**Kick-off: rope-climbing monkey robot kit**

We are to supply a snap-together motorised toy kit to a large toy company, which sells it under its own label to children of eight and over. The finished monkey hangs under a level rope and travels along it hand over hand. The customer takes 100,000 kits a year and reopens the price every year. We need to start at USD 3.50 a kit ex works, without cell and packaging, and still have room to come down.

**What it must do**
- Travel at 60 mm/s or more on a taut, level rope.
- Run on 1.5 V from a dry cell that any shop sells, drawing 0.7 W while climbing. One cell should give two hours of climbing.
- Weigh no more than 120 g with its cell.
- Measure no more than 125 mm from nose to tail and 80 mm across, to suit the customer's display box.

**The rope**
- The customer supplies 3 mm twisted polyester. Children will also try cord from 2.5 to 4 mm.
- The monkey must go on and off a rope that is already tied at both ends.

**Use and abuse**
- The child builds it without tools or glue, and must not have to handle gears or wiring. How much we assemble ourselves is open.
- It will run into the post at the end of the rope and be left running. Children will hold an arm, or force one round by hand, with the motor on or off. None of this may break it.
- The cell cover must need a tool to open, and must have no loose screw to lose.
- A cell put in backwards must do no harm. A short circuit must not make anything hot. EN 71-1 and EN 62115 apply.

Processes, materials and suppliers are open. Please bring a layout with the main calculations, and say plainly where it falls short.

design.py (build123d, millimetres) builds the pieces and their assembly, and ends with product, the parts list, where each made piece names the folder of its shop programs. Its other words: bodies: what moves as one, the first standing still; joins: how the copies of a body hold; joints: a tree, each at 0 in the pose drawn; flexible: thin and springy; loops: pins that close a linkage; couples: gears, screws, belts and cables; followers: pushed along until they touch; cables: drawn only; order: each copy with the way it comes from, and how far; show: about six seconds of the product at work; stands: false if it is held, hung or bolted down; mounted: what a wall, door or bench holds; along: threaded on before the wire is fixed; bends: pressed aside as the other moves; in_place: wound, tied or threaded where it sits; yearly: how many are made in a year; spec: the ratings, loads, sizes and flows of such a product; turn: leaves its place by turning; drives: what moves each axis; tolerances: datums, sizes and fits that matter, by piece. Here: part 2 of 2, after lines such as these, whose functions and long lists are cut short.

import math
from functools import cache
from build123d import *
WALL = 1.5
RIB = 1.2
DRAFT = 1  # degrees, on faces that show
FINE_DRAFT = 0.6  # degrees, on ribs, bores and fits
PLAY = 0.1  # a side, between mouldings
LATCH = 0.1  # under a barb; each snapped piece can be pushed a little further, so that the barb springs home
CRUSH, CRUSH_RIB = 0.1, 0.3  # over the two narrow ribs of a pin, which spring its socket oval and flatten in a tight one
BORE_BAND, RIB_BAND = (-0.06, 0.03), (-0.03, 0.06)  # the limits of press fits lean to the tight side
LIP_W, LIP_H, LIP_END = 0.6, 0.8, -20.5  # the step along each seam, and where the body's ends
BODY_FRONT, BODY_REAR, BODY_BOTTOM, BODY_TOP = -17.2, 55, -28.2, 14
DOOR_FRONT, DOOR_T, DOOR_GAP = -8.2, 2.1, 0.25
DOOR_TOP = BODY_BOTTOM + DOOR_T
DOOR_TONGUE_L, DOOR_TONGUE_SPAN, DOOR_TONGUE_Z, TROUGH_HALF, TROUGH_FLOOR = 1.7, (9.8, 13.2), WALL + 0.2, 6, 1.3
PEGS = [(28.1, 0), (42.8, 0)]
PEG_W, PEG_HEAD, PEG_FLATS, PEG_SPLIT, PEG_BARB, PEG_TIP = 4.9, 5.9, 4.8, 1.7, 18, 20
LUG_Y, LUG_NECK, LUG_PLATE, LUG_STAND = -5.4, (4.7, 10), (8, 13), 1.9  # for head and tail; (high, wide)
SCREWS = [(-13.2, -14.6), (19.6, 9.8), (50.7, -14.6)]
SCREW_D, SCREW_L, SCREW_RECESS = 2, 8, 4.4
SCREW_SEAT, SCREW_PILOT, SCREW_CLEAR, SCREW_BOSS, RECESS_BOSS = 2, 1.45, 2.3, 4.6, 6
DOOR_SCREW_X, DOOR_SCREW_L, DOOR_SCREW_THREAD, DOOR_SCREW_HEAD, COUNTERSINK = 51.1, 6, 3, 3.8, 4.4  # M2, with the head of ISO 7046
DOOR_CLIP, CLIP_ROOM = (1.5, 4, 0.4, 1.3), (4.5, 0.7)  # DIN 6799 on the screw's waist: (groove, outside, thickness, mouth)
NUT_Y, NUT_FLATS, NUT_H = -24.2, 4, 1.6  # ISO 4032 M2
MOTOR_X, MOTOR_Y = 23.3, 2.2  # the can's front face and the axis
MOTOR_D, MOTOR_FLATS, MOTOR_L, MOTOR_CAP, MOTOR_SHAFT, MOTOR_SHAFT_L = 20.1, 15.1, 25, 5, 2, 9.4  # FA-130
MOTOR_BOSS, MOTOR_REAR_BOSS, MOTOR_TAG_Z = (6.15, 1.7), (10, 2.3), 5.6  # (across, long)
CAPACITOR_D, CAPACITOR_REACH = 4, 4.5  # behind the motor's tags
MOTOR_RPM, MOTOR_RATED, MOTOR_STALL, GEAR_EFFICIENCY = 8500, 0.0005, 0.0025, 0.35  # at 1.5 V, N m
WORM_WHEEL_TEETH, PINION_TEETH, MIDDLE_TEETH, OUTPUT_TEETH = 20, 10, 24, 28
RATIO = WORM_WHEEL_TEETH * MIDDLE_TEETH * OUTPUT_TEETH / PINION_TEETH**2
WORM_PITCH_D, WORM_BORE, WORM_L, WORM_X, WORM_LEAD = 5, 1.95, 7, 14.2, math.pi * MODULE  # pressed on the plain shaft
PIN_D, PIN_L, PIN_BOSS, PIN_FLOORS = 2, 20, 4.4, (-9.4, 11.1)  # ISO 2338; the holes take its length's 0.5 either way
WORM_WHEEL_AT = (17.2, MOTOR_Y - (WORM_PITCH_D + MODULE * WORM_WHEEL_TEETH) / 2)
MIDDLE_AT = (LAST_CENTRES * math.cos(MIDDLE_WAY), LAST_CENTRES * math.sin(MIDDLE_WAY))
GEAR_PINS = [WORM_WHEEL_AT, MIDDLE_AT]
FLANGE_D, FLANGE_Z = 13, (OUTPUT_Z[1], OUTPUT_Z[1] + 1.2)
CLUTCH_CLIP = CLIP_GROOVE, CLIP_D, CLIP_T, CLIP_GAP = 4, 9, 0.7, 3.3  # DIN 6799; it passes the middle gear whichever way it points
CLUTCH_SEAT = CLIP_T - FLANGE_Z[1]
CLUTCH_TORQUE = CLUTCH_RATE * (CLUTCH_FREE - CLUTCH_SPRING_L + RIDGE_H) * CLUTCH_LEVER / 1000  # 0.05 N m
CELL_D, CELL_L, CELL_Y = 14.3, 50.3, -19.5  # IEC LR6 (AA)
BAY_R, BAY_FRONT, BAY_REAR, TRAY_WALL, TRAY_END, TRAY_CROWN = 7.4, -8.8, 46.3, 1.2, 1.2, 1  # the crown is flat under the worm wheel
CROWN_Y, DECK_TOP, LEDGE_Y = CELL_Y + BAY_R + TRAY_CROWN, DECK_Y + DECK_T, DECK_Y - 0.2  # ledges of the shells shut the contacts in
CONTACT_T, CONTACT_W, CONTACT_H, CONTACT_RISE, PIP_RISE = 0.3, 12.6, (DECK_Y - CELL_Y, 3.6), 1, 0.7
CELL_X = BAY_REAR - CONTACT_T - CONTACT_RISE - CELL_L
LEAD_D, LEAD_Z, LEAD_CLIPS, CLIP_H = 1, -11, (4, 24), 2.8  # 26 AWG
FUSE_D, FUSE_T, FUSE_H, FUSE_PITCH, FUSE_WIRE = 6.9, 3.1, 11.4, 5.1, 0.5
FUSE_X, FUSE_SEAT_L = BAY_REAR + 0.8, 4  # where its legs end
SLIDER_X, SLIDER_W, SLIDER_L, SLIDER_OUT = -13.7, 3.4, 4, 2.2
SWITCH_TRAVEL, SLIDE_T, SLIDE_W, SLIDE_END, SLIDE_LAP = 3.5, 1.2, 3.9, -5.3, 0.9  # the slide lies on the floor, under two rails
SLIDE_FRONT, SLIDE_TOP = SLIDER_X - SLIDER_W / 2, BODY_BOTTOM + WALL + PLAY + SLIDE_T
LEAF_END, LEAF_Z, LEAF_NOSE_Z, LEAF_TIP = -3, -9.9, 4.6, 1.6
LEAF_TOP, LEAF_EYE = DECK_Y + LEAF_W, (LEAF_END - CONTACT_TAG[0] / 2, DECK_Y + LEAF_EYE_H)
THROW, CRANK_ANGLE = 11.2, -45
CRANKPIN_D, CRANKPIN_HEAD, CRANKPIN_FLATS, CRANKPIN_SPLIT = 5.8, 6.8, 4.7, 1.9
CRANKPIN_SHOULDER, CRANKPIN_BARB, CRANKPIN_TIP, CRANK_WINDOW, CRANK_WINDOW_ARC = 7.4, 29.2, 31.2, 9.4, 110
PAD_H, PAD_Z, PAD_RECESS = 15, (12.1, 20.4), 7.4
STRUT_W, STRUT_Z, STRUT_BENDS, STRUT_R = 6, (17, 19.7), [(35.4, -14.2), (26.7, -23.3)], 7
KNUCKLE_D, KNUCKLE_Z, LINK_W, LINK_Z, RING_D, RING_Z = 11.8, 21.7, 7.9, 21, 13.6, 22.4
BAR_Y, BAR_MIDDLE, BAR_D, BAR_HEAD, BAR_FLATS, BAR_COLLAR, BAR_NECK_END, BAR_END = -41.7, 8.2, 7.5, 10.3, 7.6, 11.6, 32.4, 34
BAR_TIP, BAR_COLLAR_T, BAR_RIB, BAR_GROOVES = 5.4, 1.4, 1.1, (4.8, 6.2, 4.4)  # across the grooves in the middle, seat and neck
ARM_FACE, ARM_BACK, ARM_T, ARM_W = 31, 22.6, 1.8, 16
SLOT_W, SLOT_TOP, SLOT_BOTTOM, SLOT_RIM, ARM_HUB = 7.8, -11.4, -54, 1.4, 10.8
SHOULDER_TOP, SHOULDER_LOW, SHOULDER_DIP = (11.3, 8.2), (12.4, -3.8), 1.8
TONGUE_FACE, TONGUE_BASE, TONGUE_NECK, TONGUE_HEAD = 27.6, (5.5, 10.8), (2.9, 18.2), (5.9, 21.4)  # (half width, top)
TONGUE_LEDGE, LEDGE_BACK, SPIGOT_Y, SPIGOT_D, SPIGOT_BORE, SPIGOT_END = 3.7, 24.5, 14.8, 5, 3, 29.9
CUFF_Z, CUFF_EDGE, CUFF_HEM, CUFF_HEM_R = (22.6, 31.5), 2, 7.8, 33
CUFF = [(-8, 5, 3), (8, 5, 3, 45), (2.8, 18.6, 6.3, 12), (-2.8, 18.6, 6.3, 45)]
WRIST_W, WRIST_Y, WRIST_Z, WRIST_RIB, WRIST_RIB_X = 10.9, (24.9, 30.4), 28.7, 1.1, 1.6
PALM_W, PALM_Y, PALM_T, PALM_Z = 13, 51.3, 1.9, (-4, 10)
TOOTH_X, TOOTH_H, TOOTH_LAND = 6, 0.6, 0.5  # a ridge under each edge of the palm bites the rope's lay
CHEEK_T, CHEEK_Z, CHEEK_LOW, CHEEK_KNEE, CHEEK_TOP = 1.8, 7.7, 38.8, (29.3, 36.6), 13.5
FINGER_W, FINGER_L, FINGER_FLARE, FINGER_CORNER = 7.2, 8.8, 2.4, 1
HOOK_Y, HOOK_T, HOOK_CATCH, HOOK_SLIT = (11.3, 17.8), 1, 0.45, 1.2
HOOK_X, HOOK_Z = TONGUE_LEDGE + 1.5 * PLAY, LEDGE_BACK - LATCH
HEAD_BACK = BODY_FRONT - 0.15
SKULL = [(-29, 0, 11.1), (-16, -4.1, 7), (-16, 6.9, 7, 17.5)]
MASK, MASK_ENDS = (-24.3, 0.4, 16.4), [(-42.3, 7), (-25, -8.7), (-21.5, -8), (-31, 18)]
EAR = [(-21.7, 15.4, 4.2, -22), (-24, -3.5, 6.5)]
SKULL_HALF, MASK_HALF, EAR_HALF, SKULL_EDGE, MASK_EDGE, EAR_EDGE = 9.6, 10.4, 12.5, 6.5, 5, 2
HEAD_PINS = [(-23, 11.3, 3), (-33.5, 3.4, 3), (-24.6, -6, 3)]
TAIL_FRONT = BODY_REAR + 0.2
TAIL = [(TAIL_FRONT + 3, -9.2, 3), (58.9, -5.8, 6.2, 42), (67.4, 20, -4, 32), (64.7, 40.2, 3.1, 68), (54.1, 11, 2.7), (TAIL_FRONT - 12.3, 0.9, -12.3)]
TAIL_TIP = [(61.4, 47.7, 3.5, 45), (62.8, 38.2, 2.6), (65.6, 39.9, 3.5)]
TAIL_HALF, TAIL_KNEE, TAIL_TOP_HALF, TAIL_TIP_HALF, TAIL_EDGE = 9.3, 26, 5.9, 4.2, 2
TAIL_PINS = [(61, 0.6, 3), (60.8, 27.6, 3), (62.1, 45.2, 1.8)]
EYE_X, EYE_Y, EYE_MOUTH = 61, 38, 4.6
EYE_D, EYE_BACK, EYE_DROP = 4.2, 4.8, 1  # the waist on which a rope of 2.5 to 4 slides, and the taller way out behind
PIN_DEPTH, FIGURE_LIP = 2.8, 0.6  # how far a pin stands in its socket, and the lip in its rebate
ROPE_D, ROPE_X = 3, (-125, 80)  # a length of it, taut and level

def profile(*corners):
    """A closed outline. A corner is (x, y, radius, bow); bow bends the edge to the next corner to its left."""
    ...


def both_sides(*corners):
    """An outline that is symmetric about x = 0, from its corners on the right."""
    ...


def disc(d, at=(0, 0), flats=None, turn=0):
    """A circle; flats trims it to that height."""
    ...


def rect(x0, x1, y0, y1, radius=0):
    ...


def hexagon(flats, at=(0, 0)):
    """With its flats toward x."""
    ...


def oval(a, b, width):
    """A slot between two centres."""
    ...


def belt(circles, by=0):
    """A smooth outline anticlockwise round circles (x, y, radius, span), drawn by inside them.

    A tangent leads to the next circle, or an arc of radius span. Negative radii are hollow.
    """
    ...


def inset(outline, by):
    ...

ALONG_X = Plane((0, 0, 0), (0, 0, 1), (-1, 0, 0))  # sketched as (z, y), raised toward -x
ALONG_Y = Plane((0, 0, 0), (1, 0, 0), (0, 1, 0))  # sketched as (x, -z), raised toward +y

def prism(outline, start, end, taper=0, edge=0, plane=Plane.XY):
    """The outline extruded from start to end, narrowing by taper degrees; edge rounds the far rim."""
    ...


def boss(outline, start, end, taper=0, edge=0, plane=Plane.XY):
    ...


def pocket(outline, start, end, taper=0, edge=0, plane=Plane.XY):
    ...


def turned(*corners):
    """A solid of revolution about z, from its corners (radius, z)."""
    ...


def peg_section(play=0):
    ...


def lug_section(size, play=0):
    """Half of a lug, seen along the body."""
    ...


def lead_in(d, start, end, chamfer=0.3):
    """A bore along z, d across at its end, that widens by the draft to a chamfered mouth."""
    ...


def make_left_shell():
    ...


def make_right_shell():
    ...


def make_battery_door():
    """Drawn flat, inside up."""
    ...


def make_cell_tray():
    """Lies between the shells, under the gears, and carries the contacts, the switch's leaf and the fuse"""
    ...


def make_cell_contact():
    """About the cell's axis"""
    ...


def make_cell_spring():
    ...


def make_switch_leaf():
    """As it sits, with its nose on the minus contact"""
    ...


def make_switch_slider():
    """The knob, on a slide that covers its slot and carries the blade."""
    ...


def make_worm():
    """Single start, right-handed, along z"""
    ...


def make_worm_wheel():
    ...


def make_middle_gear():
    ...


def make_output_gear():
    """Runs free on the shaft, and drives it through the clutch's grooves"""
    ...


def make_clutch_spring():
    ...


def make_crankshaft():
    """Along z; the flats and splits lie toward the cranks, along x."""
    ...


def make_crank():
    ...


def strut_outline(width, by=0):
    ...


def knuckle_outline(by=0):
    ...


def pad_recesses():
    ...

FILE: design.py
def make_left_bracket():
    (foot, face), back, y = PAD_Z, STRUT_Z[0], STRUT_BENDS[1][1]
    link = lambda by: rect(by - LINK_W / 2, LINK_W / 2 - by, BAR_Y + RING_D / 2 - 2 + 2 * by, y - KNUCKLE_D / 2 + 2 - 2 * by)
    with BuildPart() as bracket:
        boss(oval(*PEGS, PAD_H), back, face, DRAFT, 0.7)
        boss(oval(*PEGS, PAD_H), back, foot, FINE_DRAFT)
        boss(strut_outline(STRUT_W), *STRUT_Z, DRAFT, 0.8)
        boss(knuckle_outline(), back, KNUCKLE_Z, DRAFT, 0.4)
        boss(link(0), back, LINK_Z, DRAFT, 0.4)
        boss(disc(RING_D, (0, BAR_Y)), back, RING_Z, DRAFT, 0.3)
        # Hollow from behind
        pocket(oval(*PEGS, PAD_H - 2 * RIB - 0.1), foot, face - WALL, FINE_DRAFT)
        pocket(strut_outline(STRUT_W - 2 * RIB, 1) - strut_outline(1), back, STRUT_Z[1] - RIB)
        pocket(knuckle_outline(1.1), back, KNUCKLE_Z - RIB, FINE_DRAFT)
        pocket(link(RIB), back, LINK_Z - RIB)
        pocket(disc(BAR_HEAD + 2 * PLAY, (0, BAR_Y), BAR_FLATS + 2 * PLAY), back, RING_Z, -FINE_DRAFT)
        # A stepped sleeve for each peg
        for at in PEGS:
            boss(disc(PAD_RECESS + 2.1, at), face - 1, PEG_BARB - LATCH - RIB, DRAFT)
            boss(disc(PEG_HEAD + 2.5, at), face - 1, foot, DRAFT)
            pocket(Pos(at) * peg_section(PLAY), PEG_BARB, foot, -FINE_DRAFT)
            add(Pos(at) * lead_in(PEG_W, foot, foot + 1, 0.7), mode=Mode.SUBTRACT)
        add(pad_recesses(), mode=Mode.SUBTRACT)
    return bracket.part


def make_right_bracket():
    with BuildPart() as bracket:
        add(make_left_bracket().mirror(Plane.XY))
    return bracket.part


def make_crossbar():
    """Along z, flats up and down."""
    rod, head, collar, seat, neck = BAR_D / 2, BAR_HEAD / 2, BAR_COLLAR / 2, STRUT_Z[0], RING_Z + 0.1
    with BuildPart() as bar:
        add(turned((0, 0), (BAR_MIDDLE / 2, 0), (BAR_MIDDLE / 2, seat - BAR_COLLAR_T), (collar, seat - BAR_COLLAR_T + 0.1), (collar, seat - 0.1),
                   (head, seat - 0.05), (head, neck - 0.1), (rod, neck),
                   (rod, BAR_NECK_END - 0.05), (head, BAR_NECK_END), (head, BAR_NECK_END + 0.6), (BAR_TIP / 2, BAR_END), (0, BAR_END)))
        pocket(rect(-6, 6, BAR_FLATS / 2, 6) + rect(-6, 6, -6, -BAR_FLATS / 2), seat - 0.05, BAR_END)
        # Two grooves above and two below leave even walls
        spans = ((-1, seat - BAR_COLLAR_T - 0.1), (seat + 0.3, neck - RIB), (neck + 0.1, BAR_NECK_END - 0.2))
        for (z0, z1), wide in zip(spans, BAR_GROOVES):
            grooves = rect(-wide / 2, wide / 2, -z1, -z0) - rect(-BAR_RIB / 2, BAR_RIB / 2, -z1, -z0)
            for way in (1, -1):
                pocket(grooves, way * (BAR_MIDDLE / 2 + 0.1), way * RIB / 2, DRAFT, plane=ALONG_Y)
        mirror(about=Plane.XY)
    return bar.part


def tongue_outline(by=0):
    (base, y0), (neck, y1), (head, y2) = TONGUE_BASE, TONGUE_NECK, TONGUE_HEAD
    return both_sides((base - by, SHOULDER_TOP[1] - 3 + 1.4 * by), (base - by, y0 - by, 0.8 - by / 2), (neck - by, y0 - by),
                      (neck - by, y1 + by), (head - by, y1 + by, 0.8 - by / 2), (head - by, y2 - by, 1.4 - by))


def shoulder_outline():
    (x0, y0), (x1, y1) = SHOULDER_TOP, SHOULDER_LOW
    return profile((-x1, y1, 1), (-x0, y0, 0.8, -SHOULDER_DIP), (x0, y0, 0.8), (x1, y1, 1), (ARM_W / 2, y1 - 2.6, 2.5),
                   (ARM_W / 2, SLOT_BOTTOM, 0, ARM_W / 2), (-ARM_W / 2, SLOT_BOTTOM), (-ARM_W / 2, y1 - 2.6, 2.5))


def slot(width):
    return oval((0, SLOT_TOP), (0, SLOT_BOTTOM), width)


def make_arm():
    (x0, y0), (x1, y1), flange = SHOULDER_TOP, SHOULDER_LOW, ARM_FACE - ARM_T
    with BuildPart() as arm:
        boss(shoulder_outline(), flange, ARM_FACE, 0, 0.5)
        # Shoulder walls and the hub for the crank pin
        boss(shoulder_outline() & rect(-20, 20, y1 - 0.6, 20), flange, ARM_BACK, FINE_DRAFT)
        low, high = (x1 - WALL + 0.2, y1 - 2), (x0 - WALL, y0 - WALL - 0.4)
        pocket(profile((-low[0], low[1]), (-high[0], high[1], 0.4, 0.4 - SHOULDER_DIP), (*high, 0.4), low), ARM_BACK, flange, FINE_DRAFT)
        boss(disc(ARM_HUB), flange, ARM_BACK, FINE_DRAFT)
        # The rimmed slot, which slides on the crossbar
        boss(slot(SLOT_W + 2 * SLOT_RIM), flange, ARM_BACK, FINE_DRAFT)
        ties = rect(-SLOT_W / 2, SLOT_W / 2, SLOT_TOP, -CRANKPIN_D / 2) - rect(RIB - SLOT_W / 2, SLOT_W / 2 - RIB, SLOT_TOP, 0)
        boss(ties, flange, ARM_BACK, FINE_DRAFT)  # from the rim to the hub
        pocket(slot(SLOT_W), ARM_BACK, ARM_FACE, -FINE_DRAFT)
        # Tongue for the hand: a ledge for its hooks and a spigot for its pin
        boss(tongue_outline(), TONGUE_FACE, ARM_BACK, FINE_DRAFT)
        boss(rect(-TONGUE_LEDGE, TONGUE_LEDGE, TONGUE_BASE[1] - 0.5, TONGUE_NECK[1] + 0.5), TONGUE_FACE, LEDGE_BACK, FINE_DRAFT)
        pocket(tongue_outline(RIB), ARM_BACK, TONGUE_FACE - RIB, FINE_DRAFT)
        boss(disc(SPIGOT_D, (0, SPIGOT_Y)) - disc(SPIGOT_BORE, (0, SPIGOT_Y)), TONGUE_FACE, SPIGOT_END)
        bore, seat, recess = CRANKPIN_D / 2 + 1.5 * PLAY, CRANKPIN_BARB - LATCH, CRANKPIN_HEAD / 2 + 0.4
        add(turned((0, ARM_BACK), (bore + 0.5, ARM_BACK), (bore, ARM_BACK + 0.8), (bore, seat), (recess, seat), (recess, ARM_FACE), (0, ARM_FACE)), mode=Mode.SUBTRACT)
    return arm.part


def cuff(by=0):
    """The bell that covers the arm's tongue, or the room inside it."""
    back, face = CUFF_Z
    hem = disc(2 * (CUFF_HEM_R - by), (0, CUFF_HEM + CUFF_HEM_R))
    return prism(belt(CUFF, by), back, face - by, FINE_DRAFT, CUFF_EDGE - by) & prism(hem, back, face + 1, FINE_DRAFT)


def cheek_corners():
    """The forearm's side, as (z, y)."""
    top, tip = PALM_Y + PALM_T, PALM_Z[0]
    return [(CHEEK_KNEE[0], WRIST_Y[1]), (*CHEEK_KNEE, 3), (CHEEK_TOP, top + 0.2, 3), (tip, top), (tip, PALM_Y + 0.04),
            (CHEEK_Z, PALM_Y - 0.1), (CHEEK_Z, CHEEK_LOW, 3.5), (WRIST_Z, WRIST_Y[1])]


def forearm_channel():
    """The hollow between the cheeks, which runs on under the palm to the finger."""
    inner, (tip, root), out = PALM_W / 2 - CHEEK_T, PALM_Z, CUFF_Z[1]
    finger = tip + PALM_T
    side = profile((out, WRIST_Y[1] - 1), (WRIST_Z, WRIST_Y[1] - 1), (WRIST_Z, WRIST_Y[1] + 2), (CHEEK_Z + 2, CHEEK_LOW + 1.6), (finger - FINGER_FLARE, CHEEK_LOW + 1.8),
                   (finger - FINGER_FLARE, PALM_Y - FINGER_L), (finger, PALM_Y + 0.05), (root, PALM_Y + 0.2), (root, PALM_Y + 4), (out, PALM_Y + 4))
    return prism(side, -10, 10, plane=ALONG_X) & prism(rect(-inner, inner, 20, 70), out, -10, FINE_DRAFT)


def wrist_room():
    return prism(rect(RIB - WRIST_W / 2, WRIST_W / 2 - RIB, TONGUE_HEAD[1], WRIST_Y[1]), CUFF_Z[0], WRIST_Z - WALL, FINE_DRAFT)


def cuff_mouth():
    return prism(rect(-TONGUE_BASE[0] - 0.15, TONGUE_BASE[0] + 0.15, CUFF_HEM - 1, TONGUE_BASE[1] + 0.3), CUFF_Z[0], TONGUE_FACE + PLAY / 2, FINE_DRAFT)


def hook_windows():
    """The slits through which the mould reaches the hooks' catches."""
    slits = rect(-HOOK_X, HOOK_X, HOOK_Y[0] - PLAY, HOOK_Y[1] + PLAY) - rect(HOOK_SLIT - HOOK_X, HOOK_X - HOOK_SLIT, 0, 30)
    return prism(slits, CUFF_Z[1], HOOK_Z, FINE_DRAFT)


def make_hand():
    (back, face), wrist, tip = CUFF_Z, WRIST_W / 2, PALM_Z[0]
    end, nose, crest = PALM_Y - FINGER_L, TONGUE_LEDGE - HOOK_CATCH, PALM_Y - TOOTH_H - PLAY
    finger = profile((tip, PALM_Y + 0.5), (tip, PALM_Y), (tip - FINGER_FLARE + 0.2, end, 0.5), (tip - FINGER_FLARE + PALM_T, end, 0.5),
                     (tip + PALM_T, PALM_Y + 0.05), (tip + PALM_T, PALM_Y + 0.5))
    finger = prism(finger, -FINGER_W, FINGER_W, plane=ALONG_X) & prism(rect(-FINGER_W / 2, FINGER_W / 2, end - PLAY, PALM_Y + 2, FINGER_CORNER), 0, 2 * tip)
    tooth = profile((TOOTH_X + PLAY, PALM_Y + 0.5), (TOOTH_X - 2 * TOOTH_LAND, PALM_Y + 0.5), (TOOTH_X - TOOTH_LAND - PLAY, crest), (TOOTH_X + PLAY, crest))
    tooth = prism(tooth, CHEEK_Z + 1.8, tip + 1, FINE_DRAFT)
    hook = profile((HOOK_X - PLAY, face - 1), (HOOK_X + HOOK_T + 0.2, face - 1), (HOOK_X + HOOK_T, back + PLAY), (HOOK_X + PLAY, back + PLAY),
                   (nose, HOOK_Z - 0.4), (nose, HOOK_Z), (HOOK_X - PLAY, HOOK_Z))
    hook = prism(hook, -HOOK_Y[1], -HOOK_Y[0], plane=Plane.XZ) & prism(rect(-10, 10, *HOOK_Y), face, back, FINE_DRAFT)
    with BuildPart() as hand:
        # Forearm: two cheeks, a sloping floor, the palm that lies on the rope and a finger that keeps it there
        boss(profile(*cheek_corners()), -10, 10, plane=ALONG_X)
        add(prism(rect(-PALM_W / 2, PALM_W / 2, 20, 70), face, tip, FINE_DRAFT), mode=Mode.INTERSECT)
        boss(rect(-wrist, wrist, WRIST_Y[0] - 2, WRIST_Y[1] + 3), WRIST_Z, back, FINE_DRAFT)
        add(forearm_channel(), mode=Mode.SUBTRACT)
        add([finger, tooth, tooth.mirror(Plane.YZ)])
        # Wrist and cuff, open toward the body
        add(cuff())
        add([cuff(WALL), wrist_room(), cuff_mouth()], mode=Mode.SUBTRACT)
        for x in (-WRIST_RIB_X, WRIST_RIB_X):
            boss(rect(x - WRIST_RIB / 2, x + WRIST_RIB / 2, TONGUE_HEAD[1] + PLAY, WRIST_Y[1] + 0.5), WRIST_Z - 1, back + 0.4, FINE_DRAFT)
            boss(rect(x - WRIST_RIB / 2, x + WRIST_RIB / 2, TONGUE_HEAD[1] + PLAY, WRIST_Y[0] - 0.6), WRIST_Z - 1, face - 1.2)
        # A pin in the tongue's spigot, and two hooks under its ledge
        boss(disc(SPIGOT_BORE - 2 * PLAY, (0, SPIGOT_Y)), face - 1, TONGUE_FACE + 0.2, 0, 0.3)
        add([hook, hook.mirror(Plane.YZ)])
        add(hook_windows(), mode=Mode.SUBTRACT)
    return hand.part


# Head and tail

@cache
def head_skin(by=0):
    """Half the head as one solid: skull, face mask and ear; or what lies that far inside its skin."""
    with BuildPart() as skin:
        boss(belt(SKULL, by), 0, SKULL_HALF - by, DRAFT, SKULL_EDGE - by)
        add(prism(rect(-50, HEAD_BACK - by, -20, 30), 0, EAR_HALF, DRAFT), mode=Mode.INTERSECT)
        mask = prism(disc(2 * (MASK[2] - by), MASK), 0, MASK_HALF - by, DRAFT, MASK_EDGE - by)
        add(mask & prism(inset(profile(*MASK_ENDS), by), 0, EAR_HALF, DRAFT))
        boss(belt(EAR, by), 0, EAR_HALF - by, DRAFT, EAR_EDGE - by)
    return skin.part

@cache
def tail_skin(by=0):
    """Half the tail as one solid: a stem that thins toward the top, and the tip."""
    side = profile((-1, -20), (TAIL_HALF - by, -20), (TAIL_HALF - by, TAIL_KNEE, 25), (TAIL_TOP_HALF - by, 44), (-1, 44))
    stem = (prism(belt(TAIL, by), 0, TAIL_HALF + 1, DRAFT) & prism(side, -80, -40, plane=ALONG_X)).solid()
    rim = [e for f in stem.faces() if f.normal_at().Z > 0.9 for e in f.edges()]
    with BuildPart() as skin:
        add(stem.fillet(TAIL_EDGE - by, [e for e in rim if rim.count(e) == 1]))
        boss(belt(TAIL_TIP, by), 0, TAIL_TIP_HALF - by, DRAFT, TAIL_EDGE - by)
    return skin.part


def seam_of(skin):
    return Sketch([-skin.faces().sort_by(Axis.Z)[0]])


def lug_notch(wall):
    return prism(lug_section(LUG_NECK, PLAY), -wall - 2, 2 - wall, plane=ALONG_X)


def rope_eye():
    """Bell-mouthed, so that the rope slides on a smooth waist."""
    waist, mouth = EYE_D / 2, EYE_MOUTH / 2
    bell = turned((0, -2), (EYE_BACK / 2 - PLAY, -2), (waist, -0.4), (waist, 0.4), (mouth, 2.5), (0, 2.5))
    back = prism(oval((0, EYE_Y), (0, EYE_Y - EYE_DROP), EYE_BACK), -EYE_X - 2, -EYE_X - 10, plane=ALONG_X)
    return back + Pos(EYE_X, EYE_Y) * ALONG_X.location * bell


def figure_half(skin, pins, notches, sockets):
    """Half of the head or tail: a shell with a lip and sockets, or with a rebate and pins."""
    with BuildPart() as half:
        add(skin())
        add(skin(WALL), mode=Mode.SUBTRACT)
        for x, y, d in pins:
            add(prism(disc(d + (2 if sockets else PLAY), (x, y)), 0, 15, -FINE_DRAFT) & skin(WALL / 2))
        if sockets:
            boss(seam_of(skin(WALL - LIP_W)) - seam_of(skin(WALL)), 0, -FIGURE_LIP)
        else:
            pocket(seam_of(skin(WALL - LIP_W - PLAY / 2)) - seam_of(skin(WALL + PLAY)), 0, FIGURE_LIP + PLAY)
        for x, y, d in pins:
            if sockets:
                socket = prism(disc(d, (x, y)), 0, PIN_DEPTH) + prism(disc(d, (x, y)), PIN_DEPTH, 15, DRAFT)
                add(socket & skin(WALL), mode=Mode.SUBTRACT)
            else:
                ribbed = disc(d - PLAY, (x, y)) + disc(d + CRUSH, (x, y), CRUSH_RIB)
                add(prism(disc(d + CRUSH, (x, y)), 0, -min(PIN_DEPTH, d + 0.5), 0, 0.4) & prism(ribbed, 0, -PIN_DEPTH))
        add(notches + [n.mirror(Plane.XY) for n in notches], mode=Mode.SUBTRACT)
        if not sockets:
            mirror(about=Plane.XY, mode=Mode.REPLACE)
    return half.part


def head_notches():
    return [lug_notch(HEAD_BACK)]


def tail_notches():
    return [lug_notch(TAIL_FRONT), rope_eye()]


def make_left_head():
    return figure_half(head_skin, HEAD_PINS, head_notches(), sockets=True)


def make_right_head():
    return figure_half(head_skin, HEAD_PINS, head_notches(), sockets=False)


def make_left_tail():
    return figure_half(tail_skin, TAIL_PINS, tail_notches(), sockets=True)


def make_right_tail():
    return figure_half(tail_skin, TAIL_PINS, tail_notches(), sockets=False)


# Bought parts

def make_motor():
    """130 size, shaft along +z"""
    section, block = disc(MOTOR_D, flats=MOTOR_FLATS), -MOTOR_FLATS / 2
    with BuildPart() as motor:
        boss(section, MOTOR_CAP - MOTOR_L, 0, 0, 0.9)
        boss(inset(section, 0.1), MOTOR_CAP - MOTOR_L, -MOTOR_L, 0, 0.4)
        boss(disc(MOTOR_BOSS[0]), 0, MOTOR_BOSS[1], 0, 0.3)
        boss(disc(MOTOR_REAR_BOSS[0]), -MOTOR_L, -MOTOR_L - MOTOR_REAR_BOSS[1], 0, 0.3)
        pocket(disc(MOTOR_SHAFT + 0.04), MOTOR_BOSS[1], -6)
        boss(rect(-4.25, 4.25, block - 1.4, block + 0.5, 0.6), MOTOR_CAP - MOTOR_L - 0.3, -MOTOR_L + 0.4)
        boss(rect(-MOTOR_TAG_Z - 1.4, MOTOR_TAG_Z + 1.4, block - 1.4, block - 1.1), MOTOR_CAP / 2 - MOTOR_L - 1, MOTOR_CAP / 2 - MOTOR_L + 1)
    return motor.part


def make_motor_shaft():
    with BuildPart() as shaft:
        boss(disc(MOTOR_SHAFT), -5.9, MOTOR_SHAFT_L, 0, 0.2)
    return shaft.part


def make_capacitor():
    """A ceramic disc; its leads end on the motor's tags, at the origin's sides"""
    with BuildPart() as capacitor:
        boss(disc(CAPACITOR_D, (CAPACITOR_REACH, 0)), -0.9, 0.9, 0, 0.6)
        for z in (-MOTOR_TAG_Z, MOTOR_TAG_Z):
            way = Vector(-CAPACITOR_REACH, z)
            add(Solid.make_cylinder(0.2, way.length, Plane((CAPACITOR_REACH, z / 10, 0), z_dir=way)))
    return capacitor.part


def make_fuse():
    """A disc on two legs; the first leg ends at the origin"""
    middle = (FUSE_PITCH / 2, FUSE_H - FUSE_D / 2)
    with BuildPart() as fuse:
        boss(disc(FUSE_D, middle), 0, FUSE_T / 2, 0, 1)
        mirror(about=Plane.XY)
        boss(disc(FUSE_WIRE) + disc(FUSE_WIRE, (FUSE_PITCH, 0)), 0, middle[1], plane=ALONG_Y)
    return fuse.part


def e_clip(groove, outside, thickness, mouth):
    with BuildPart() as clip:
        boss(disc(outside) - disc(groove) - rect(0, outside, -mouth / 2, mouth / 2), 0, thickness)
    return clip.part


def make_clutch_clip():
    return e_clip(*CLUTCH_CLIP)


def make_door_clip():
    return e_clip(*DOOR_CLIP)


def make_cell():
    r, shoulder = CELL_D / 2, CELL_L - 1.2
    with BuildPart() as cell:
        add(turned((0, 0), (r, 0, 0.5), (r, shoulder, 0.5), (2.55, shoulder), (2.55, CELL_L), (0, CELL_L)))
    return cell.part


def make_gear_pin():
    with BuildPart() as pin:
        boss(disc(PIN_D), 0, PIN_L)
        chamfer(pin.edges().filter_by(GeomType.CIRCLE), 0.2)
    return pin.part


def cross_recess(top):
    pocket(rect(-1, 1, -0.22, 0.22) + rect(-0.22, 0.22, -1, 1), top, top - 1)


def make_shell_screw():
    r = SCREW_D / 2
    with BuildPart() as screw:
        add(turned((0, -SCREW_L), (0.2, -SCREW_L), (r, 1.6 - SCREW_L), (r, 0), (1.9, 0), (1.9, 1.65, 0.7), (0, 1.65)))
        cross_recess(1.65)
    return screw.part


def make_door_screw():
    """Captive: the clip on its waist cannot pass its thread"""
    r, head, waist, sink, thread = SCREW_D / 2, DOOR_SCREW_HEAD / 2, DOOR_CLIP[0] / 2, COUNTERSINK / 2, DOOR_SCREW_THREAD - DOOR_SCREW_L
    with BuildPart() as screw:
        add(turned((0, -DOOR_SCREW_L), (r - 0.2, -DOOR_SCREW_L), (r, 0.2 - DOOR_SCREW_L), (r, thread), (waist, thread), (waist, waist - sink),
                   (head, head - sink), (head, 0), (0, 0)))
        cross_recess(0)
    return screw.part


def make_door_nut():
    with BuildPart() as nut:
        boss(hexagon(NUT_FLATS) - disc(SCREW_D), 0, NUT_H)
    return nut.part


def make_rope():
    with BuildPart() as rope:
        boss(disc(ROPE_D), *ROPE_X)
    return rope.part


# Places

AFT = Plane((0, 0, 0), (0, 0, -1), (1, 0, 0)).location  # a piece's z toward the tail
AHEAD, UP = ALONG_X.location, ALONG_Y.location
DOWN = Plane((0, 0, 0), (0, 0, 1), (0, -1, 0)).location


def world(x, y, z=0):
    return [x, -z, y + HANG]


def crank_pin(angle):
    return THROW * math.cos(math.radians(angle)), THROW * math.sin(math.radians(angle))


def arm_lean(angle):
    """How far an arm leans toward the head, in degrees."""
    x, y = crank_pin(angle)
    return -math.degrees(math.atan2(x, y - BAR_Y))


def palm(angle, x=0):
    """A point level with the crests of the palm's teeth, from the tail's eye."""
    return Vector(crank_pin(angle)) + Vector(x, PALM_Y - TOOTH_H).rotate(Axis.Z, arm_lean(angle)) - Vector(EYE_X, ROPE_Y)


def nod(angle):
    """How far the head sinks, about the tail's eye, until this crank's palm lies on the rope; in degrees."""
    edges = [palm(angle, x) for x in (-TOOTH_X, TOOTH_X)]
    return min(math.degrees(math.atan2(edge.Y, -edge.X) - math.asin(ROPE_D / 2 / edge.length)) for edge in edges)


def climbing(step, seconds):
    """One turn of the cranks: the lower hand keeps its place on the rope, and the body passes under it."""
    along = lambda angle: palm(angle).rotate(Axis.Z, nod(angle)).X
    travel, moves = 0, []
    for turn in range(step, 361, step):
        hands = (CRANK_ANGLE + turn, CRANK_ANGLE + turn + 180)
        lower = min(hands, key=lambda angle: nod(angle - step / 2))
        travel += along(lower) - along(lower - step)
        pose = {"crank": turn, "climb.slide": round(travel, 1), "climb.turn": round(min(map(nod, hands)), 2)}
        moves.append({"move": pose, "seconds": seconds * step / 360, "steady": True})
    return moves


def meshed(turn, count, at, other_count, other_at):
    """The turn of a gear that meshes with one that stands at turn."""
    line = math.degrees(math.atan2(other_at[1] - at[1], other_at[0] - at[0]))
    return line + 180 + 180 / other_count - (turn - line) * count / other_count


HANG = ARM_W / 2 - crank_pin(CRANK_ANGLE)[1] - SLOT_BOTTOM * math.cos(math.radians(arm_lean(CRANK_ANGLE)))  # crankshaft above the lower arm's end
SIDE = Location((0, 0, HANG), (90, 0, 0))
MIDDLE_TURN = meshed(CRANK_ANGLE, OUTPUT_TEETH, (0, 0), PINION_TEETH, MIDDLE_AT)
WORM_WHEEL_TURN = meshed(MIDDLE_TURN, MIDDLE_TEETH, MIDDLE_AT, PINION_TEETH, WORM_WHEEL_AT)
WORM_TURN = 270 - 360 * (WORM_X + WORM_L - WORM_WHEEL_AT[0]) / WORM_LEAD + (90 - WORM_WHEEL_TURN) * WORM_WHEEL_TEETH
LEFT_PIN, RIGHT_PIN = crank_pin(CRANK_ANGLE), crank_pin(CRANK_ANGLE + 180)
ROPE_Y = LEFT_PIN[1] + Vector(TOOTH_X, PALM_Y - TOOTH_H).rotate(Axis.Z, arm_lean(CRANK_ANGLE)).Y - ROPE_D / 2  # under the left palm's rear tooth
TAG_X, TAG_Y, TAG_Z = MOTOR_X + MOTOR_L - MOTOR_CAP / 2, MOTOR_Y - MOTOR_FLATS / 2 - 1.4, MOTOR_TAG_Z + 1
FUSE_Y = CROWN_Y + FUSE_T / 2  # its first leg lies in the eye of the plus contact

if __name__ == "__main__":
    crank, arm, hand, contact = make_crank(), make_arm(), make_hand(), make_cell_contact()
    gear_pin, shell_screw = make_gear_pin(), make_shell_screw()
    shaft = SIDE * Rot(0, 0, CRANK_ANGLE)
    left_arm = SIDE * Pos(LEFT_PIN) * Rot(0, 0, arm_lean(CRANK_ANGLE))
    right_arm = SIDE * Pos(RIGHT_PIN) * Rot(0, 0, arm_lean(CRANK_ANGLE + 180)) * Rot(0, 180, 0)
    motor = SIDE * Pos(MOTOR_X, MOTOR_Y) * AHEAD
    assembly = Compound(children=[
        SIDE * Pos(0, ROPE_Y) * AFT * make_rope(),  # Rope-1
        SIDE * make_right_shell(),  # Right shell-1
        SIDE * make_left_shell(),  # Left shell-1
        *[SIDE * Pos(x, y, SCREW_SEAT) * shell_screw for x, y in SCREWS],  # Shell screw
        SIDE * make_cell_tray(),  # Cell tray-1
        SIDE * Pos(BAY_FRONT, CELL_Y) * AFT * contact,  # Cell contact-1
        SIDE * Pos(BAY_REAR, CELL_Y) * AHEAD * contact,  # Cell contact-2
        SIDE * Pos(BAY_FRONT + CONTACT_T, CELL_Y) * AFT * make_cell_spring(),  # Cell spring-1
        SIDE * Pos(FUSE_X, FUSE_Y) * DOWN * make_fuse(),  # Fuse-1
        SIDE * Pos(CELL_X, CELL_Y) * AFT * make_cell(),  # Cell-1
        SIDE * Pos(0, BODY_BOTTOM) * UP * make_battery_door(),  # Battery door-1
        SIDE * Pos(DOOR_SCREW_X, BODY_BOTTOM) * DOWN * make_door_screw(),  # Door screw-1
        SIDE * Pos(DOOR_SCREW_X, NUT_Y) * UP * make_door_nut(),  # Door nut-1
        SIDE * Pos(DOOR_SCREW_X, DOOR_TOP) * UP * make_door_clip(),  # Door clip-1
        SIDE * make_switch_leaf(),  # Switch leaf-1
        SIDE * make_switch_slider(),  # Switch slider-1
        motor * make_motor(),  # Motor-1
        motor * make_motor_shaft(),  # Motor shaft-1
        SIDE * Pos(TAG_X, TAG_Y - 0.22) * UP * make_capacitor(),  # Capacitor-1
        SIDE * Pos(WORM_X + WORM_L, MOTOR_Y) * AHEAD * Rot(0, 0, WORM_TURN) * make_worm(),  # Worm-1
        *[SIDE * Pos(x, y, PIN_FLOORS[0]) * gear_pin for x, y in GEAR_PINS],  # Gear pin
        SIDE * Pos(WORM_WHEEL_AT) * Rot(0, 0, WORM_WHEEL_TURN) * make_worm_wheel(),  # Worm wheel-1
        SIDE * Pos(MIDDLE_AT) * Rot(0, 0, MIDDLE_TURN) * make_middle_gear(),  # Middle gear-1
        shaft * make_output_gear(),  # Output gear-1
        shaft * make_crankshaft(),  # Crankshaft-1
        SIDE * Pos(0, 0, CLUTCH_SEAT) * make_clutch_spring(),  # Clutch spring-1
        SIDE * Pos(0, 0, -FLANGE_Z[1]) * make_clutch_clip(),  # Clutch clip-1
        shaft * crank,  # Crank-1
        shaft * Rot(0, 180, 0) * crank,  # Crank-2
        SIDE * make_left_bracket(),  # Left bracket-1
        SIDE * make_right_bracket(),  # Right bracket-1
        SIDE * Pos(0, BAR_Y) * make_crossbar(),  # Crossbar-1
        left_arm * arm,  # Arm-1
        right_arm * arm,  # Arm-2
        left_arm * hand,  # Hand-1
        right_arm * hand,  # Hand-2
        SIDE * make_left_head(),  # Left head-1
        SIDE * make_right_head(),  # Right head-1
        SIDE * make_left_tail(),  # Left tail-1
        SIDE * make_right_tail(),  # Right tail-1
    ])

WHITE, GREEN, LIME, NATURAL = "#ecebe8 plastic", "#008a45 plastic", "#7cb82a plastic", "#f2efe2 plastic"
MOTOR_NAME = "brushed DC motor FA-130, 1.5 V, 8500 rpm, 2.1 A stalled"
LEFT, RIGHT, FORE, BACK, BELOW = [0, -1, 0], [0, 1, 0], [-1, 0, 0], [1, 0, 0], [0, 0, -1]


def moulded(name, finish, material="ABS"):
    return {name: {"folder": name.lower().replace(" ", "_"), "material": material, "finish": finish}}


def lead(colour, *points):
    return {"d": LEAD_D, "finish": f"{colour} plastic", "through": [["body", world(*at), [x, -z, y]] for at, (x, y, z) in points]}


def limits(band, rounds, over=0):
    """Holds each round face (x, y, diameter + over) to that band."""
    return {"features": [{"at": [x + (d + over) / 2, y, PIN_DEPTH / 2], "size": list(band)} for x, y, d in rounds]}


product = {
    "name": "Rope-climbing monkey robot",
    "yearly": 100000,
    "pieces": {
        **moulded("Left shell", WHITE), **moulded("Right shell", WHITE), **moulded("Cell tray", WHITE),
        **moulded("Battery door", WHITE), **moulded("Switch slider", WHITE),
        **moulded("Worm", NATURAL, "acetal (POM)"), **moulded("Worm wheel", NATURAL, "PA6"), **moulded("Middle gear", NATURAL, "acetal (POM)"),
        **moulded("Output gear", NATURAL, "PA6"), **moulded("Crankshaft", WHITE, "acetal (POM)"),
        **moulded("Crank", GREEN), **moulded("Left bracket", GREEN), **moulded("Right bracket", GREEN),
        **moulded("Crossbar", GREEN), **moulded("Arm", GREEN), **moulded("Hand", LIME),
        **moulded("Left head", LIME), **moulded("Right head", LIME), **moulded("Left tail", LIME), **moulded("Right tail", LIME),
        "Cell contact": {"folder": "cell_contact", "material": "brass C260", "finish": "nickel"},
        "Switch leaf": {"folder": "switch_leaf", "material": "phosphor bronze", "finish": "nickel", "flexible": True},
        "Cell spring": {"folder": "cell_spring", "material": "spring steel", "finish": "nickel"},
        "Clutch spring": {"folder": "clutch_spring", "material": "stainless steel 304", "finish": "stainless steel"},
        "Clutch clip": {"bought": f"DIN6799 {CLIP_GROOVE}"},
        "Fuse": {"bought": "resettable PTC fuse, radial, 6 V, 0.75 A hold, 1.3 A trip", "material": "plastic", "finish": "#d9b23a plastic", "grams": 0.3},
        "Motor": {"bought": MOTOR_NAME, "material": "steel", "finish": "zinc steel", "grams": 16.6},
        "Motor shaft": {"bought": MOTOR_NAME, "material": "steel", "finish": "steel", "grams": 0.4},
        "Capacitor": {"bought": "ceramic disc capacitor 100 nF 50 V", "material": "ceramic", "finish": "#c8862e plastic", "grams": 0.1},
        "Cell": {"bought": "CELL AA", "grams": 23},
        "Gear pin": {"bought": f"ISO2338 {PIN_D}x{PIN_L}"},
        "Shell screw": {"bought": f"TAPPING {SCREW_D}x{SCREW_L}", "finish": "blackened steel"},
        "Door screw": {"bought": f"captive countersunk screw M{SCREW_D}x{DOOR_SCREW_L}, cross recess, waisted shank", "material": "steel", "finish": "blackened steel", "grams": 0.15,
                       "threads": [{"male": True, "d": SCREW_D, "pitch": 0.4, "from": [0, 0, DOOR_SCREW_THREAD - DOOR_SCREW_L], "to": [0, 0, -DOOR_SCREW_L]}]},
        "Door clip": {"bought": f"DIN6799 {DOOR_CLIP[0]}"},
        "Door nut": {"bought": f"ISO4032 M{SCREW_D}"},
        "Rope": {"bought": "twisted polyester rope 3 mm", "material": "fabric", "finish": "#e2553f plastic", "grams": 1.2},
    },
    "bodies": {
        "rope": ["Rope-1"],
        "body": ["Right shell-1", "Left shell-1", "Shell screw-1", "Shell screw-2", "Shell screw-3", "Cell tray-1", "Cell contact-1", "Cell contact-2",
                 "Cell spring-1", "Fuse-1", "Cell-1", "Battery door-1", "Door screw-1", "Door clip-1", "Door nut-1", "Switch leaf-1", "Motor-1", "Capacitor-1",
                 "Gear pin-1", "Gear pin-2", "Left bracket-1", "Right bracket-1", "Crossbar-1", "Left head-1", "Right head-1", "Left tail-1", "Right tail-1"],
        "slider": ["Switch slider-1"],
        "rotor": ["Motor shaft-1", "Worm-1"],
        "worm wheel": ["Worm wheel-1"],
        "middle gear": ["Middle gear-1"],
        "crank": ["Crankshaft-1", "Output gear-1", "Clutch spring-1", "Clutch clip-1", "Crank-1", "Crank-2"],  # the gear slips on the shaft when overloaded
        "left arm": ["Arm-1", "Hand-1"],
        "right arm": ["Arm-2", "Hand-2"],
    },
    "joins": [
        ["Worm-1", "Motor shaft-1", "press"], ["Clutch clip-1", "Crankshaft-1", "snap"], ["Door clip-1", "Door screw-1", "snap"],
        ["Fuse-1", "Cell contact-2", "solder"], ["Capacitor-1", "Motor-1", "solder"], ["Cell spring-1", "Cell contact-1", "solder"],
        # Pressed only until the shells' ribs shut them in
        ["Cell contact-1", "Cell tray-1", "press"], ["Cell contact-2", "Cell tray-1", "press"], ["Switch leaf-1", "Cell tray-1", "press"],
        ["Crank-1", "Crankshaft-1", "snap"], ["Crank-2", "Crankshaft-1", "snap"],
        ["Left bracket-1", "Left shell-1", "snap"], ["Right bracket-1", "Right shell-1", "snap"],
        ["Arm-1", "Crank-1", "snap"], ["Arm-2", "Crank-2", "snap"], ["Hand-1", "Arm-1", "snap"], ["Hand-2", "Arm-2", "snap"],
        ["Left head-1", "Right head-1", "press"], ["Left tail-1", "Right tail-1", "press"],
    ],
    "joints": [
        # The body travels the whole rope, which sags under it and lets it swing; here one stride and the nod
        {"name": "climb", "type": "turn-slide", "on": "rope", "moves": "body", "at": world(EYE_X, ROPE_Y), "axis": FORE, "about": LEFT,
         "range": {"slide": [0, 96], "turn": [-1.5, 7]}},
        {"name": "switch", "type": "slide", "on": "body", "moves": "slider", "at": world(SLIDER_X, SLIDE_TOP), "axis": RIGHT, "range": [0, SWITCH_TRAVEL]},  # on to off
        {"name": "crank", "type": "hinge", "on": "body", "moves": "crank", "at": world(0, 0), "axis": LEFT},
        {"name": "middle gear", "type": "hinge", "on": "body", "moves": "middle gear", "at": world(*MIDDLE_AT), "axis": LEFT},
        {"name": "worm wheel", "type": "hinge", "on": "body", "moves": "worm wheel", "at": world(*WORM_WHEEL_AT), "axis": LEFT},
        {"name": "rotor", "type": "hinge", "on": "body", "moves": "rotor", "at": world(MOTOR_X, MOTOR_Y), "axis": BACK},
        {"name": "left arm", "type": "hinge", "on": "crank", "moves": "left arm", "at": world(*LEFT_PIN, ARM_BACK + 3), "axis": LEFT},
        {"name": "right arm", "type": "hinge", "on": "crank", "moves": "right arm", "at": world(*RIGHT_PIN, -ARM_BACK - 3), "axis": LEFT},
    ],
    "loops": [
        {"between": ["left arm", "body"], "type": "slot", "at": world(0, BAR_Y, ARM_BACK + 3), "axis": LEFT, "along": [LEFT_PIN[0], 0, LEFT_PIN[1] - BAR_Y]},
        {"between": ["right arm", "body"], "type": "slot", "at": world(0, BAR_Y, -ARM_BACK - 3), "axis": LEFT, "along": [RIGHT_PIN[0], 0, RIGHT_PIN[1] - BAR_Y]},
    ],
    "couples": [
        {"follows": "middle gear", "drive": "crank", "ratio": -OUTPUT_TEETH / PINION_TEETH, "between": ["Middle gear-1", "Output gear-1"]},
        {"follows": "worm wheel", "drive": "middle gear", "ratio": -MIDDLE_TEETH / PINION_TEETH, "between": ["Worm wheel-1", "Middle gear-1"]},
        {"follows": "rotor", "drive": "worm wheel", "ratio": WORM_WHEEL_TEETH, "between": ["Worm-1", "Worm wheel-1"]},
    ],
    # Its weight lets the body down on the lower hand, which is the right one for half of each turn
    "followers": [{"joint": "climb.turn", "between": ["Hand-1", "Rope-1"], "toward": 1}],
    "bends": [["Switch leaf-1", "Switch slider-1"]],
    # One rail: the AA cell's 1.5 V, in a loop of 1.13 ohm. The motor draws 0.45 A climbing and 1.3 A as it starts. The switch is the only control.
    # A blocked arm slips the clutch at 1 A, which the cell gives down to 1.15 V, when it is nearly flat. The fuse guards against a short circuit.
    # Plus contact, fuse, red lead, motor's marked tag; its other tag, black lead, switch leaf, minus contact.
    "cables": [
        lead("red", ((FUSE_X - 0.6, FUSE_Y - (FUSE_WIRE + LEAD_D) / 2, FUSE_PITCH), (0, 0, 1)), ((43, -13, 11.5), (-1, -0.3, 0.2)),
             ((36.5, -11.5, 10.5), (-0.2, 1, -0.6)), ((40.5, -7.5, 8.3), (1, 0.15, -0.3)), ((TAG_X, TAG_Y - LEAD_D / 2, TAG_Z), (1, 0, -0.2))),
        lead("black", ((*LEAF_EYE, LEAF_Z - LEAD_D / 2), (1, -0.3, 0)),
             *[((x, DECK_TOP + LEAD_D / 2 + PLAY, LEAD_Z), (1, 0, 0)) for x in (LEAD_CLIPS[0] + 1, LEAD_CLIPS[1] + 1)],
             ((35, -13, -9.5), (1, 1, 0.3)), ((TAG_X, TAG_Y - LEAD_D / 2, -TAG_Z), (1, 0, 0))),
    ],
    # 134:1 gives 50 turns a minute, and each turn up to 95 along the rope. The motor would stall at 0.07 N m; the clutch sets the peak
    "drives": [{"joint": "crank", "by": ["Motor-1", "Motor shaft-1"], "rated": round(MOTOR_RATED * RATIO * GEAR_EFFICIENCY, 3),
                "peak": round(CLUTCH_TORQUE, 3), "speed": round(6 * MOTOR_RPM * (1 - MOTOR_RATED / MOTOR_STALL) / RATIO)}],
    # Both leads are soldered on the bench, and are long enough for the motor to lie beside the tray. The gears are greased before the left shell goes on
    "order": [
        {"group": "drive", "steps": [
            {"put": ["Motor-1", "Motor shaft-1"]},
            {"put": ["Worm-1"], "from": FORE, "travel": 10},
            {"put": ["Capacitor-1"], "from": BELOW, "travel": 10}]},
        {"group": "minus", "steps": [{"put": ["Cell contact-1"]}, {"put": ["Cell spring-1"], "from": BACK, "travel": 5}]},
        {"group": "tray", "steps": [
            {"put": ["Cell tray-1"]},
            {"put": ["Cell contact-2"], "from": BELOW, "travel": 20},
            {"put": ["@minus"], "from": BELOW, "travel": 20},
            {"put": ["Switch leaf-1"], "from": BELOW, "travel": 20},
            {"put": ["Fuse-1"], "path": [[-2, 0, 0], [0, 0, 6]]}]},
        {"group": "door", "steps": [
            {"put": ["Battery door-1"]},
            {"put": ["Door screw-1"], "from": BELOW, "travel": 10},
            {"put": ["Door clip-1"], "from": FORE, "travel": 5}]},
        {"group": "shaft", "steps": [
            {"put": ["Crankshaft-1"]},
            {"put": ["Output gear-1"], "from": RIGHT, "travel": 32},
            {"put": ["Clutch spring-1"], "from": RIGHT, "travel": 30},
            {"put": ["Clutch clip-1"], "from": FORE, "travel": 12}]},
        {"put": ["Right shell-1"]},
        {"put": ["@tray"], "from": LEFT, "travel": 30},
        {"put": ["Gear pin-1", "Gear pin-2"], "from": LEFT, "travel": 25},
        {"put": ["Worm wheel-1"], "from": LEFT, "travel": 20},
        {"put": ["@drive"], "from": LEFT, "travel": 25},
        {"put": ["Middle gear-1"], "from": LEFT, "travel": 20},
        {"put": ["@shaft"], "from": LEFT, "travel": 35},
        {"put": ["Switch slider-1"], "from": LEFT, "travel": 25},
        {"put": ["Door nut-1"], "from": LEFT, "travel": 15},
        {"put": ["Left shell-1"], "from": LEFT, "travel": 25},
        {"put": ["Shell screw-1", "Shell screw-2", "Shell screw-3"], "from": LEFT, "travel": 25},
        {"put": ["Right head-1"], "from": RIGHT, "travel": 15},
        {"put": ["Left head-1"], "from": LEFT, "travel": 15},
        {"put": ["Crank-1"], "from": LEFT, "travel": 12},
        {"put": ["Crank-2"], "from": RIGHT, "travel": 12},
        # Each arm goes crosswise over its head of the crossbar and swings up. The left one does so aside, and goes on straight with its bracket
        {"group": "left side", "steps": [
            {"put": ["Crossbar-1"]},
            {"put": ["Left bracket-1"], "from": LEFT, "travel": 25},
            {"put": ["Arm-1"], "turn": {"at": world(0, BAR_Y), "axis": LEFT, "angle": 90 - arm_lean(CRANK_ANGLE)}, "from": LEFT, "travel": 15}]},
        {"put": ["@left side"], "from": LEFT, "travel": 60},
        {"put": ["Right bracket-1"], "from": RIGHT, "travel": 25},
        # The bar's neck lets an arm tip out by 9 degrees, which lifts its hub over a crank pin that stands high; the tipping is left out here
        {"put": ["Arm-2"], "turn": {"at": world(0, BAR_Y), "axis": LEFT, "angle": 90 - arm_lean(CRANK_ANGLE + 180)}, "from": RIGHT, "travel": 15},
        {"put": ["Hand-1"], "from": LEFT, "travel": 40},
        {"put": ["Hand-2"], "from": RIGHT, "travel": 40},
        {"put": ["Right tail-1"], "from": RIGHT, "travel": 15},
        {"put": ["Rope-1"], "in_place": "threaded"},
        {"put": ["Left tail-1"], "from": LEFT, "travel": 15},
        # As at every change: the cell goes in aslant against its spring and swings up; the door hooks in and swings up as its screw is driven
        {"put": ["Cell-1"], "turn": {"at": world(CELL_X, CELL_Y), "axis": RIGHT, "angle": 20}, "from": [1, 0, -0.4], "travel": 50},
        {"put": ["@door"], "turn": {"at": world(DOOR_FRONT, BODY_BOTTOM + DOOR_TONGUE_Z), "axis": RIGHT, "angle": 4}, "path": [[2, 0, 0], [0, 0, -5], [60, 0, 0]]},
    ],
    "show": [*climbing(15, 6), {"move": {"switch": SWITCH_TRAVEL}, "seconds": 0.5}],
    "tolerances": {
        "Worm": limits(BORE_BAND, [(0, 0, WORM_BORE)]),
        "Left head": limits(BORE_BAND, HEAD_PINS), "Right head": limits(RIB_BAND, HEAD_PINS, CRUSH),
        "Left tail": limits(BORE_BAND, TAIL_PINS), "Right tail": limits(RIB_BAND, TAIL_PINS, CRUSH),
    },
    "stands": False,
    "mounted": ["Rope-1"],  # tied taut at both ends, beyond the length that is drawn
    "spec": {"grams": 100, "volts": 1.5, "watts": 0.7},
}
